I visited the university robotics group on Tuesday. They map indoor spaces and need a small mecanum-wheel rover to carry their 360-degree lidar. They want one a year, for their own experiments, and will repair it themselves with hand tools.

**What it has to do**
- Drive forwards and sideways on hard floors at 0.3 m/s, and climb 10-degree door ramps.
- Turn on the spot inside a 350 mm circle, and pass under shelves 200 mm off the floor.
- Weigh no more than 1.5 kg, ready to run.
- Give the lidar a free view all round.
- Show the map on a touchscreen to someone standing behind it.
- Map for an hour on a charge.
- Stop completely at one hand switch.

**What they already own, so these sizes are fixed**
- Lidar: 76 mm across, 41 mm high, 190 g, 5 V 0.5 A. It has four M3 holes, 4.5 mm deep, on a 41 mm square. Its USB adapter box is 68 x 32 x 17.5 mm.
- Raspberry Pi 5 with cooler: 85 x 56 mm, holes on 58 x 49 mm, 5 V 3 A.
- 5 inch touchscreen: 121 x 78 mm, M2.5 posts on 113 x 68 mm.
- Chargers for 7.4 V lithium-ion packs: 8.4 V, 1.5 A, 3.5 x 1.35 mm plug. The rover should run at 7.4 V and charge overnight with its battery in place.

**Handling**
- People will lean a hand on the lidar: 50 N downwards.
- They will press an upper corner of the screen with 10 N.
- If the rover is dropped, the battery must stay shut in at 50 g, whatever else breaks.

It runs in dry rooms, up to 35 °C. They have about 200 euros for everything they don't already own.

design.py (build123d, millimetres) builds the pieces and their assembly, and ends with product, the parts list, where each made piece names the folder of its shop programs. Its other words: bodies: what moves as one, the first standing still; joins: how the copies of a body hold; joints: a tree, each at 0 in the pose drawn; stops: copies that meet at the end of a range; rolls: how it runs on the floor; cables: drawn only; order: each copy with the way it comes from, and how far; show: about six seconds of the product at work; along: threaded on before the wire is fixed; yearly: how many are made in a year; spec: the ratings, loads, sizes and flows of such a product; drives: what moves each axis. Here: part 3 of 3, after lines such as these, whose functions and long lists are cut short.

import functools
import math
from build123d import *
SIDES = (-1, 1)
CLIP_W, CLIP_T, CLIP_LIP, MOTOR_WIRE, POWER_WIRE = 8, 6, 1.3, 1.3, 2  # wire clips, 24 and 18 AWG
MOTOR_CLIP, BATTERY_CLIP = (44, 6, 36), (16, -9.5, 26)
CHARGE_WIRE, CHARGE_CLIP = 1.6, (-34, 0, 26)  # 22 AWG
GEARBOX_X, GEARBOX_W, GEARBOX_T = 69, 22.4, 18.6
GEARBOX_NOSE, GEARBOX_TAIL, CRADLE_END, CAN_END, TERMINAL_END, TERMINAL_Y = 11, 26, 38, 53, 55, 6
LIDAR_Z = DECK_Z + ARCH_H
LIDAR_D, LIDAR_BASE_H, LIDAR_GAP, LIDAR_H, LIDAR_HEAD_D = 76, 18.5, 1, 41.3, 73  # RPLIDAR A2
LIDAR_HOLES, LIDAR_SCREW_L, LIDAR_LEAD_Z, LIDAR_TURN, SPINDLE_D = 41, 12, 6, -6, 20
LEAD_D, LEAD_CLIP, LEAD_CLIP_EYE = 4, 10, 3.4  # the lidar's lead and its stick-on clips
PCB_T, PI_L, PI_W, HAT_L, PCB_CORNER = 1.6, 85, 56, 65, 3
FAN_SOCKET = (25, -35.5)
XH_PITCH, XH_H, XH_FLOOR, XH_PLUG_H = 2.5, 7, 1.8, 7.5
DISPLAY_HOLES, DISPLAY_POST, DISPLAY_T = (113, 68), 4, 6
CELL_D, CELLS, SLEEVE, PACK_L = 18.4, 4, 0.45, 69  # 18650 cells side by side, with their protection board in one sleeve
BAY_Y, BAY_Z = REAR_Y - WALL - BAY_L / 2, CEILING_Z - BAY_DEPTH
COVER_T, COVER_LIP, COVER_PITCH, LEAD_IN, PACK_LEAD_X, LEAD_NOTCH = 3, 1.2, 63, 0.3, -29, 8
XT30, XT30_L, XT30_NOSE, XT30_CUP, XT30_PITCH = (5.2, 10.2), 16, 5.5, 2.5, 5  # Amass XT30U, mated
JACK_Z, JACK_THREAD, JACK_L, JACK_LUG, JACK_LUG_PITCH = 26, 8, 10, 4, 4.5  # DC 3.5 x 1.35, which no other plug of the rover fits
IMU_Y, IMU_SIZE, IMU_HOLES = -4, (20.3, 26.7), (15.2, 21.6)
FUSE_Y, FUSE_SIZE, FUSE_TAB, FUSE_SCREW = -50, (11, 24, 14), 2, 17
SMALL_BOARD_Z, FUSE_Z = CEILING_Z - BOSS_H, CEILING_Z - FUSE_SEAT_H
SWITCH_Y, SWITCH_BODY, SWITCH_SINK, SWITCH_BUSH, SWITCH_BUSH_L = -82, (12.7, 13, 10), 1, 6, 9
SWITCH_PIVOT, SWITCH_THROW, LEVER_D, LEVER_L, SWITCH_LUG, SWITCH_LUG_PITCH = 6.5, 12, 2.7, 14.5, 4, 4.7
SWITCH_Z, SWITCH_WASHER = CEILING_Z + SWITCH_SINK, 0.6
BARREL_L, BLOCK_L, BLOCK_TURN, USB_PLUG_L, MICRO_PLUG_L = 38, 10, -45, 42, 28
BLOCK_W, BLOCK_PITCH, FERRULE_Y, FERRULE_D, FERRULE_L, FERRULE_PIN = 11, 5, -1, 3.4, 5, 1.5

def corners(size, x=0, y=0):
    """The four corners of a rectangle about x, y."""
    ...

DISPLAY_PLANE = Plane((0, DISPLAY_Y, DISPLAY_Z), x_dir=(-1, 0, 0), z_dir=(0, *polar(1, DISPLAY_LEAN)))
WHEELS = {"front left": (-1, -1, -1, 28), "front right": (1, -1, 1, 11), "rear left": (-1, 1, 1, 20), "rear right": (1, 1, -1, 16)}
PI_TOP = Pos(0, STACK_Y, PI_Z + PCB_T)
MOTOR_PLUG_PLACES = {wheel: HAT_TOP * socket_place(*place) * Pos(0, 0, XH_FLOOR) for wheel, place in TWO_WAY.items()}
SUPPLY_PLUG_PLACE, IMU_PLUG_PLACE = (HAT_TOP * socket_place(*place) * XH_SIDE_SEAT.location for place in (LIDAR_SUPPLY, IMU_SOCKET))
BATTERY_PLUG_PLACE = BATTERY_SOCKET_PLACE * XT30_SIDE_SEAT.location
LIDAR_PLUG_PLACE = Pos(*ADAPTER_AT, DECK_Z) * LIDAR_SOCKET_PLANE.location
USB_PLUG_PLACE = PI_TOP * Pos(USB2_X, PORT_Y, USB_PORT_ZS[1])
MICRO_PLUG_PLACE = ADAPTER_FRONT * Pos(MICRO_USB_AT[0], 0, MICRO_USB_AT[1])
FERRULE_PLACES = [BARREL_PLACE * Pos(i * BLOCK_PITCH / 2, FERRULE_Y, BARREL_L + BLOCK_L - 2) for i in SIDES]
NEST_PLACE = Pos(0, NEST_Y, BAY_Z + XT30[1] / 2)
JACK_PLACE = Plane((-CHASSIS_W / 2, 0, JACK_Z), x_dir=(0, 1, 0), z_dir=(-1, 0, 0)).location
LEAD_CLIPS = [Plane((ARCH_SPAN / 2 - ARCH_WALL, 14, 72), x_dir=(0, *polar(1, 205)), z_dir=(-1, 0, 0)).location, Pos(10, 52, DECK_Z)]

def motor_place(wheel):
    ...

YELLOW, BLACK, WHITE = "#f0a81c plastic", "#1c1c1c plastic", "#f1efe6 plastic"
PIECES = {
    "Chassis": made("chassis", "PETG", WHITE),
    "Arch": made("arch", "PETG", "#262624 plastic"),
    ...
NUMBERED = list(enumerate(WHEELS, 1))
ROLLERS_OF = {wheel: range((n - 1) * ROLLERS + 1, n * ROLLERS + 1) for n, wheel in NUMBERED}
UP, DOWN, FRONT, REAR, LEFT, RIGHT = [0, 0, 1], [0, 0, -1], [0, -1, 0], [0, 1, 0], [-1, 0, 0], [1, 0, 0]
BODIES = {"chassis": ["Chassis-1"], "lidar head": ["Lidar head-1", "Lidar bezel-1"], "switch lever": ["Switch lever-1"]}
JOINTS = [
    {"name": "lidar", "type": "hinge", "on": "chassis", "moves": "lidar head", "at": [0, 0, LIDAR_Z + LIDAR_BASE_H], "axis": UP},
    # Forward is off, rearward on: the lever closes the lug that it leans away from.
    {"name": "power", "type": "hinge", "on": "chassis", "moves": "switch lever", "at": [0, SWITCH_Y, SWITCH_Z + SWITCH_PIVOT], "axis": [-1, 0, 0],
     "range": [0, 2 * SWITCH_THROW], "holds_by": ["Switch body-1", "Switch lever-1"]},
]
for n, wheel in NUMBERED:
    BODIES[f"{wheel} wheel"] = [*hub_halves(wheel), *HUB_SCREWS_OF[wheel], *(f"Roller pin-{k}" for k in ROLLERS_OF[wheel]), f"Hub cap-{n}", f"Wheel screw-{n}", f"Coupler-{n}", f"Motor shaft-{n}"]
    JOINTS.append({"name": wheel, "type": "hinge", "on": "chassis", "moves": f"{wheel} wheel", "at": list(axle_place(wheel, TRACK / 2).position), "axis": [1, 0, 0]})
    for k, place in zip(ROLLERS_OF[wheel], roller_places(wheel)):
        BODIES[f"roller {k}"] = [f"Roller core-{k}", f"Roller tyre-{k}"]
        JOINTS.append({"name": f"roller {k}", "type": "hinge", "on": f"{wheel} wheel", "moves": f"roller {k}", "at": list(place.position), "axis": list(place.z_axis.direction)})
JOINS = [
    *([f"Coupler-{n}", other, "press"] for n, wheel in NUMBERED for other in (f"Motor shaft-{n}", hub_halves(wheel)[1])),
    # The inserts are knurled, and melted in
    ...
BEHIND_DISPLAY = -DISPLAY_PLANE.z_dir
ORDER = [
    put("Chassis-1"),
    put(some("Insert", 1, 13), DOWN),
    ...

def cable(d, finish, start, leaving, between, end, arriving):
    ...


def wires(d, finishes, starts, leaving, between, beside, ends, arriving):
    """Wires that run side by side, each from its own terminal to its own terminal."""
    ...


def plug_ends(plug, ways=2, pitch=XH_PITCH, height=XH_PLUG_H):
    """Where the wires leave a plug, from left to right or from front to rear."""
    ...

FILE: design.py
def motor_lead(wheel, between, beside):
    tags = sorted(((motor_place(wheel) * Pos(TERMINAL_END, j * TERMINAL_Y, -GEARBOX_T / 2)).position for j in SIDES), key=lambda p: p.Z)
    side, end, _, _ = WHEELS[wheel]
    clip = [(side * (MOTOR_CLIP[0] + j * CLIP_T / 2), end * MOTOR_CLIP[1], MOTOR_CLIP[2]) for j in (-1, 0, 1)]
    lead = wires(MOTOR_WIRE, [BLACK_WIRE] * 2, plug_ends(MOTOR_PLUG_PLACES[wheel]), UP, between + clip, beside, tags, (0, end, 0))
    for wire, tag in zip(lead, tags):
        wire["through"].insert(-1, ["chassis", [tag.X - 3 * side, tag.Y - 8 * end, tag.Z]])
    return lead


def pack_lead(pole):
    return PACK_LEAD_X + pole * POWER_WIRE, BAY_Y - PACK_L / 2, BAY_Z + XT30[1] / 2 + POWER_WIRE


def pack_cup(side, pole, pair=NEST_PLACE):
    """A solder cup of an XT30 plug (-1) or of its socket (1); in the nest, plus is the upper one."""
    return (pair * Pos(side * (XT30_L / 2 + XT30_CUP), 0, pole * XT30_PITCH / 2)).position


def switch_lug(i, j):
    return i * SWITCH_LUG_PITCH / 2, SWITCH_Y + j * SWITCH_LUG_PITCH, SWITCH_Z - SWITCH_BODY[2] - SWITCH_LUG


def fuse_end(j):
    return 0, FUSE_Y + j * FUSE_SIZE[1] / 2, FUSE_Z - 9


def jack_lug(j):
    return (JACK_PLACE * Pos(j * JACK_LUG_PITCH / 2, 0, -JACK_L - JACK_LUG)).position


def through_clip(place):
    return [tuple((place * Pos(i * LEAD_CLIP / 2, 0, LEAD_CLIP_EYE)).position) for i in SIDES]


RED_WIRE, BLACK_WIRE = "#b0262a plastic", "black rubber"
BATTERY_MINUS, BATTERY_PLUS = (pack_cup(-1, pole, BATTERY_PLUG_PLACE) for pole in SIDES)
IMU_PLUG = [(x, IMU_Y + IMU_HOLES[1] / 2 - 1, SMALL_BOARD_Z - PCB_T - 4.5) for x in (1.5, 0.5, -0.5, -1.5)]
BLOCK_TERMINALS = [(place * Pos(0, 0, FERRULE_L - 1)).position for place in FERRULE_PLACES]

# Rails
#   7.4 V (6.6 to 8.4 at rest): welded 2S2P pack, whose protection board is inside its sleeve -> XT30 -> 7.5 A fuse -> toggle switch, 2 x 6 A
#       -> battery plug J1 (XT30, 15 A), in 18 AWG; 0.11 ohm in all. About 3 A at work, 4.6 A at the rated loads, 7.4 A while all four motors start.
#       The toggle is the stop: it cuts drives and logic together. At 6.6 V the controller stops the drives, beeps, and has the computer shut down.
#   Charging: 8.4 V 1.5 A lithium charger -> jack -> the toggle's off lugs -> fuse -> pack. The pack stays in, and the rover can't run on its charger.
#   5.1 V, 5 A: step-down converter U2 on the driver board -> header pins 2 and 4 (computer, 3 A), socket J7 (lidar, 0.5 A; 1.5 A at its start), buzzer.
#       U2 runs up to 99% duty and needs 5.6 V at 3.5 A; four motors that start on a pack at 6.6 V leave it 5.8 V.
#       The servo pins J9, the light strip sockets J10 and J11 and the fused USB outlet J13 are spare; they share what is left of the 5 A.
#   3.3 V, 0.6 A: regulator U3 -> controller U1 (programmed at J12) and socket J8 (inertial board). The display takes its 3.3 V from the computer.
# Loads
#   Wheel motors: four bridges of four MOSFETs each, on the gate drivers U10 to U40, with dead time; 24 AWG pairs, pulsed to 6 V,
#       from the sockets J3 (rear left), J4 (front left), J5 (front right) and J6 (rear right). A stalled motor takes 1.2 A.
#       The controller reads each bridge's shunt, and cuts a wheel that takes over 0.8 A for half a second.
#   Lidar and its spindle motor: its own lead -> adapter -> USB lead to the computer; 5 V through the barrel plug from J7.
#   Inertial board: I2C of the computer, through J8. Display and touch: DSI ribbon. Fan: the computer's fan socket.
CABLES = [
    # Every solder lug and cup lies in heat-shrink sleeve
    # Pack, fuse and switch
    cable(POWER_WIRE, RED_WIRE, pack_lead(1), FRONT, [(-23.5, 26, 28.5), (-19, 25, 28.5)], pack_cup(-1, 1), RIGHT),
    cable(POWER_WIRE, BLACK_WIRE, pack_lead(-1), FRONT, [(-28.5, 24, 26.5), (-21, 22.5, 24.5), (-15.5, 26, 24)], pack_cup(-1, -1), RIGHT),
    cable(POWER_WIRE, RED_WIRE, pack_cup(1, 1), RIGHT, [(18, 25.5, 28.5), (22, 17, 27.5), (19, 4, 26.3), (17, -6, 26), (17, -13, 26), (12, -23, 27), (3, -29, 30.5)], fuse_end(1), FRONT),
    cable(POWER_WIRE, RED_WIRE, fuse_end(-1), FRONT, [(0, -66, 30.5), (-2, -71.5, 23), (-3, -77.5, 22.5)], switch_lug(-1, 0), UP),
    *(cable(0.8, "tin", switch_lug(-1, j), RIGHT, [], switch_lug(1, j), RIGHT) for j in (-1, 0, 1)),  # links between the two poles
    # Battery lead: up through a rear slot, with its spare length flat on the deck
    cable(POWER_WIRE, RED_WIRE, switch_lug(1, -1), DOWN, [(3.5, -85, 24), (5.5, -80, 20.5), (8.5, -73, 20), (13, -55, 22), (15.5, -30, 23.5), (15, -14, 26), (15, -5, 26), (14.5, 6, 30), (14.5, 14, 40), (17, 21, 48.5), (27, 24, 49.5), (40, 22.5, 48.6),
                                                        (50, 29, 48.6), (45, 38, 48.6), (32, 38, 49), (18, 38, 54), (4, 38.5, 62), (-6, 37.5, 66.8), (-11.3, 33, 68.4)], BATTERY_PLUS, FRONT),
    cable(POWER_WIRE, BLACK_WIRE, pack_cup(1, -1), RIGHT, [(19, 27, 23.8), (26, 21, 25), (25, 12, 30), (18.5, 12, 36), (17, 14.5, 43), (20, 19, 49), (28, 21.5, 49.5), (41, 20, 48.6),
                                                         (52.5, 28.5, 48.6), (46.5, 40.3, 48.9), (33, 41, 49.6), (19, 41, 51), (4, 41.5, 58), (-9, 40, 65.5), (-16, 34.5, 68.2)], BATTERY_MINUS, FRONT),
    # Charging jack
    cable(CHARGE_WIRE, RED_WIRE, switch_lug(1, 1), DOWN, [(3, -74, 21.5), (1, -65, 19.5), (-9, -50, 22), (-15, -25, 25), (-21, -6, 26), (-30, -0.8, 26), (-38, -0.8, 26), (-50, -2, 26)], jack_lug(-1), LEFT),
    cable(CHARGE_WIRE, BLACK_WIRE, pack_cup(1, -1), RIGHT, [(16, 24, 23), (14.5, 16, 21.5), (2, 12.5, 22.5), (-12, 11, 22), (-22, 3.5, 24.5), (-30, 0.8, 26), (-38, 0.8, 26), (-50, 2, 26)], jack_lug(1), LEFT),
    # Motors
    *motor_lead("front left", [(-11.5, -19, 87.5), (-18, -21.5, 90.5), (-26, -24.5, 88.5), (-32.5, -27, 82), (-35.5, -28.5, 70), (-35.5, -28.5, 52), (-35.5, -25.5, 41), (-33.5, -16, 36), (-35.5, -8, 36)], (0, 0.8, 0.6)),
    *motor_lead("front right", [(-6, -10.5, 87.5), (3, -12, 89), (14, -12, 86), (25, -10.5, 79.5), (31, -6, 68), (31, -2, 56), (25, 1, 51), (17.5, 3, 48), (16, 3.5, 42), (22, 2, 36.5), (31, -3.5, 36)], (0, 1, 0)),
    *motor_lead("rear left", [(-18, -17.5, 86), (-24, -17.5, 87), (-31, -19.5, 82), (-34.5, -23, 70), (-35, -24, 52), (-34.5, -22, 43), (-29, -15, 39), (-26, -2, 38), (-30.5, 6.5, 36)], (0, 0.8, 0.6)),
    *motor_lead("rear right", [(-13.5, -7.5, 87), (-6, -5, 89.5), (5, -4, 89), (17, -2.5, 85.5), (27, 0, 78.5), (32, 1.5, 67), (31.5, 3, 56), (25, 5.5, 51), (17.5, 7, 48), (16, 7.5, 42), (22, 7.5, 36.5), (31, 6.5, 36)], (0, 1, 0)),

    # Inertial board
    *wires(0.9, [RED_WIRE, BLACK_WIRE, YELLOW, "blue plastic"], plug_ends(IMU_PLUG_PLACE, 4), REAR,
           [(0, 26, 74.5), (-2, 28.5, 68), (-7, 27, 59), (-14, 22.5, 51), (-15.5, 18, 45), (-14, 11.5, 37), (-10, 9.5, 25.5), (-3, 7, 25.5)], (0.7, 0.7, 0), IMU_PLUG, UP),
    # Lidar: its lead, the USB lead and the adapter's supply
    cable(LEAD_D, BLACK_WIRE, (0, LIDAR_D / 2 + 3, LIDAR_Z + LIDAR_LEAD_Z), REAR,
          [(3.5, 52.5, 134.5), (13, 58, 129.5), (22, 53, 122), (26, 42, 115), (33.5, 36, 104.5), (45.5, 32, 94), (56, 28, 81), *through_clip(LEAD_CLIPS[0]), (59, -6, 64), (49, -14, 58.5), (40, -11.5, 54),
           (35, -1, 50.5), (36.5, 12, 50.5), (38, 23, 52.5), (36.5, 37, 52.5), (29, 48.5, 51.5), *through_clip(LEAD_CLIPS[1])[::-1], (-5, 48, 52), (-14, 40.5, 54.5)],
          (LIDAR_PLUG_PLACE * Pos(0, -0.5, XH_PLUG_H)).position, LEFT),
    cable(4, BLACK_WIRE, (USB_PLUG_PLACE * Pos(0, -USB_PLUG_L)).position, FRONT,
          [(15, -123, 66), (1, -127.5, 63), (-15, -116, 58.5), (-32, -96, 53), (-44, -78, 50.5), (-47.5, -62, 51.5)], (MICRO_PLUG_PLACE * Pos(0, -MICRO_PLUG_L)).position, REAR),
    *wires(1.6, [RED_WIRE, BLACK_WIRE], BLOCK_TERMINALS, FRONT,
           [(-55, -78, 58.5), (-46, -80.5, 55.5), (-36, -66, 58), (-33, -48, 67), (-36, -35, 81), (-41, -25, 87),
            (-44, -10, 82), (-43, 6, 70), (-39, 21, 68), (-28, 33, 73), (-10, 37.5, 75.5), (6, 36, 76), (13, 29, 76.4)], (0, 0, 1), plug_ends(SUPPLY_PLUG_PLACE, 3)[::-2], FRONT),
    # Display ribbon
    cable(0.3, WHITE, (PI_TOP * Pos(-19.5, -16, 4)).position, UP, [(-23, -30, 65), (-29.5, -24, 68), (-31, -5, 70), (-31, 20, 71), (-20, 45, 67), (-4, 68, 65)], DISPLAY_PLANE.from_local_coords((0, -11, -1.2)), DISPLAY_PLANE.y_dir),
    # The fan's four wires as one
    cable(1, YELLOW, (PI_TOP * Pos(13, -27, 7)).position, FRONT, [(14, -46.5, 63.3), (19, -50, 67), (24, -50.5, 65.5)], (PI_TOP * Pos(*FAN_SOCKET, 5.5)).position, DOWN),
]

product = {
    "name": "Mecanum-wheel lidar rover",
    "yearly": 1,
    "pieces": PIECES,
    "bodies": BODIES,
    "joins": JOINS,
    "joints": JOINTS,
    "stops": [{"joint": "power", "at": at, "between": ["Switch lever-1", "Switch body-1"]} for at in (0, 2 * SWITCH_THROW)],
    "drives": [
        # A wheel's peak is the motor's stall; a third of it can be had without a pause. A 10 degree ramp takes 0.02 N m.
        *({"joint": wheel, "by": [f"Gearbox-{n}", f"Motor shaft-{n}"], "rated": 0.04, "peak": 0.12, "speed": 900, "brake": False} for n, wheel in NUMBERED),
        # The lidar's motor is inside its base, and the head is its rotor.
        {"joint": "lidar", "by": ["Lidar base-1", "Lidar head-1"], "rated": 0.005, "peak": 0.01, "speed": 3600, "brake": False},
    ],
    "rolls": {"along": FRONT, "wheels": [[wheel, *(f"Roller tyre-{k}" for k in ROLLERS_OF[wheel])] for wheel in WHEELS]},
    "cables": CABLES,
    "order": ORDER,
    "show": [
        {"move": {"power": 2 * SWITCH_THROW}, "seconds": 0.4},
        {"move": {"lidar": 360}, "seconds": 1},
        {"move": {"roll": 250, "lidar": 1440}, "seconds": 2.5, "steady": True},
        {"move": {"roll": 0, "lidar": 2520}, "seconds": 2.5, "steady": True},
    ],
    "spec": {"grams": 1350, "volts": 7.4, "loads": [
        {"on": "Lidar base-1", "newtons": 50, "way": DOWN},  # a hand that leans on it
        {"on": "Display glass-1", "newtons": 10, "way": list(BEHIND_DISPLAY), "at": list(DISPLAY_PLANE.from_local_coords((*corners(DISPLAY_HOLES)[-1], DISPLAY_T)))},  # a firm touch at an upper corner
        {"on": "Battery cover-1", "newtons": 100, "way": DOWN},  # the pack, in a landing of 50 g
        {"joint": "rear left", "newton_metres": 0.12}]},  # a stall; the four drives are alike
}
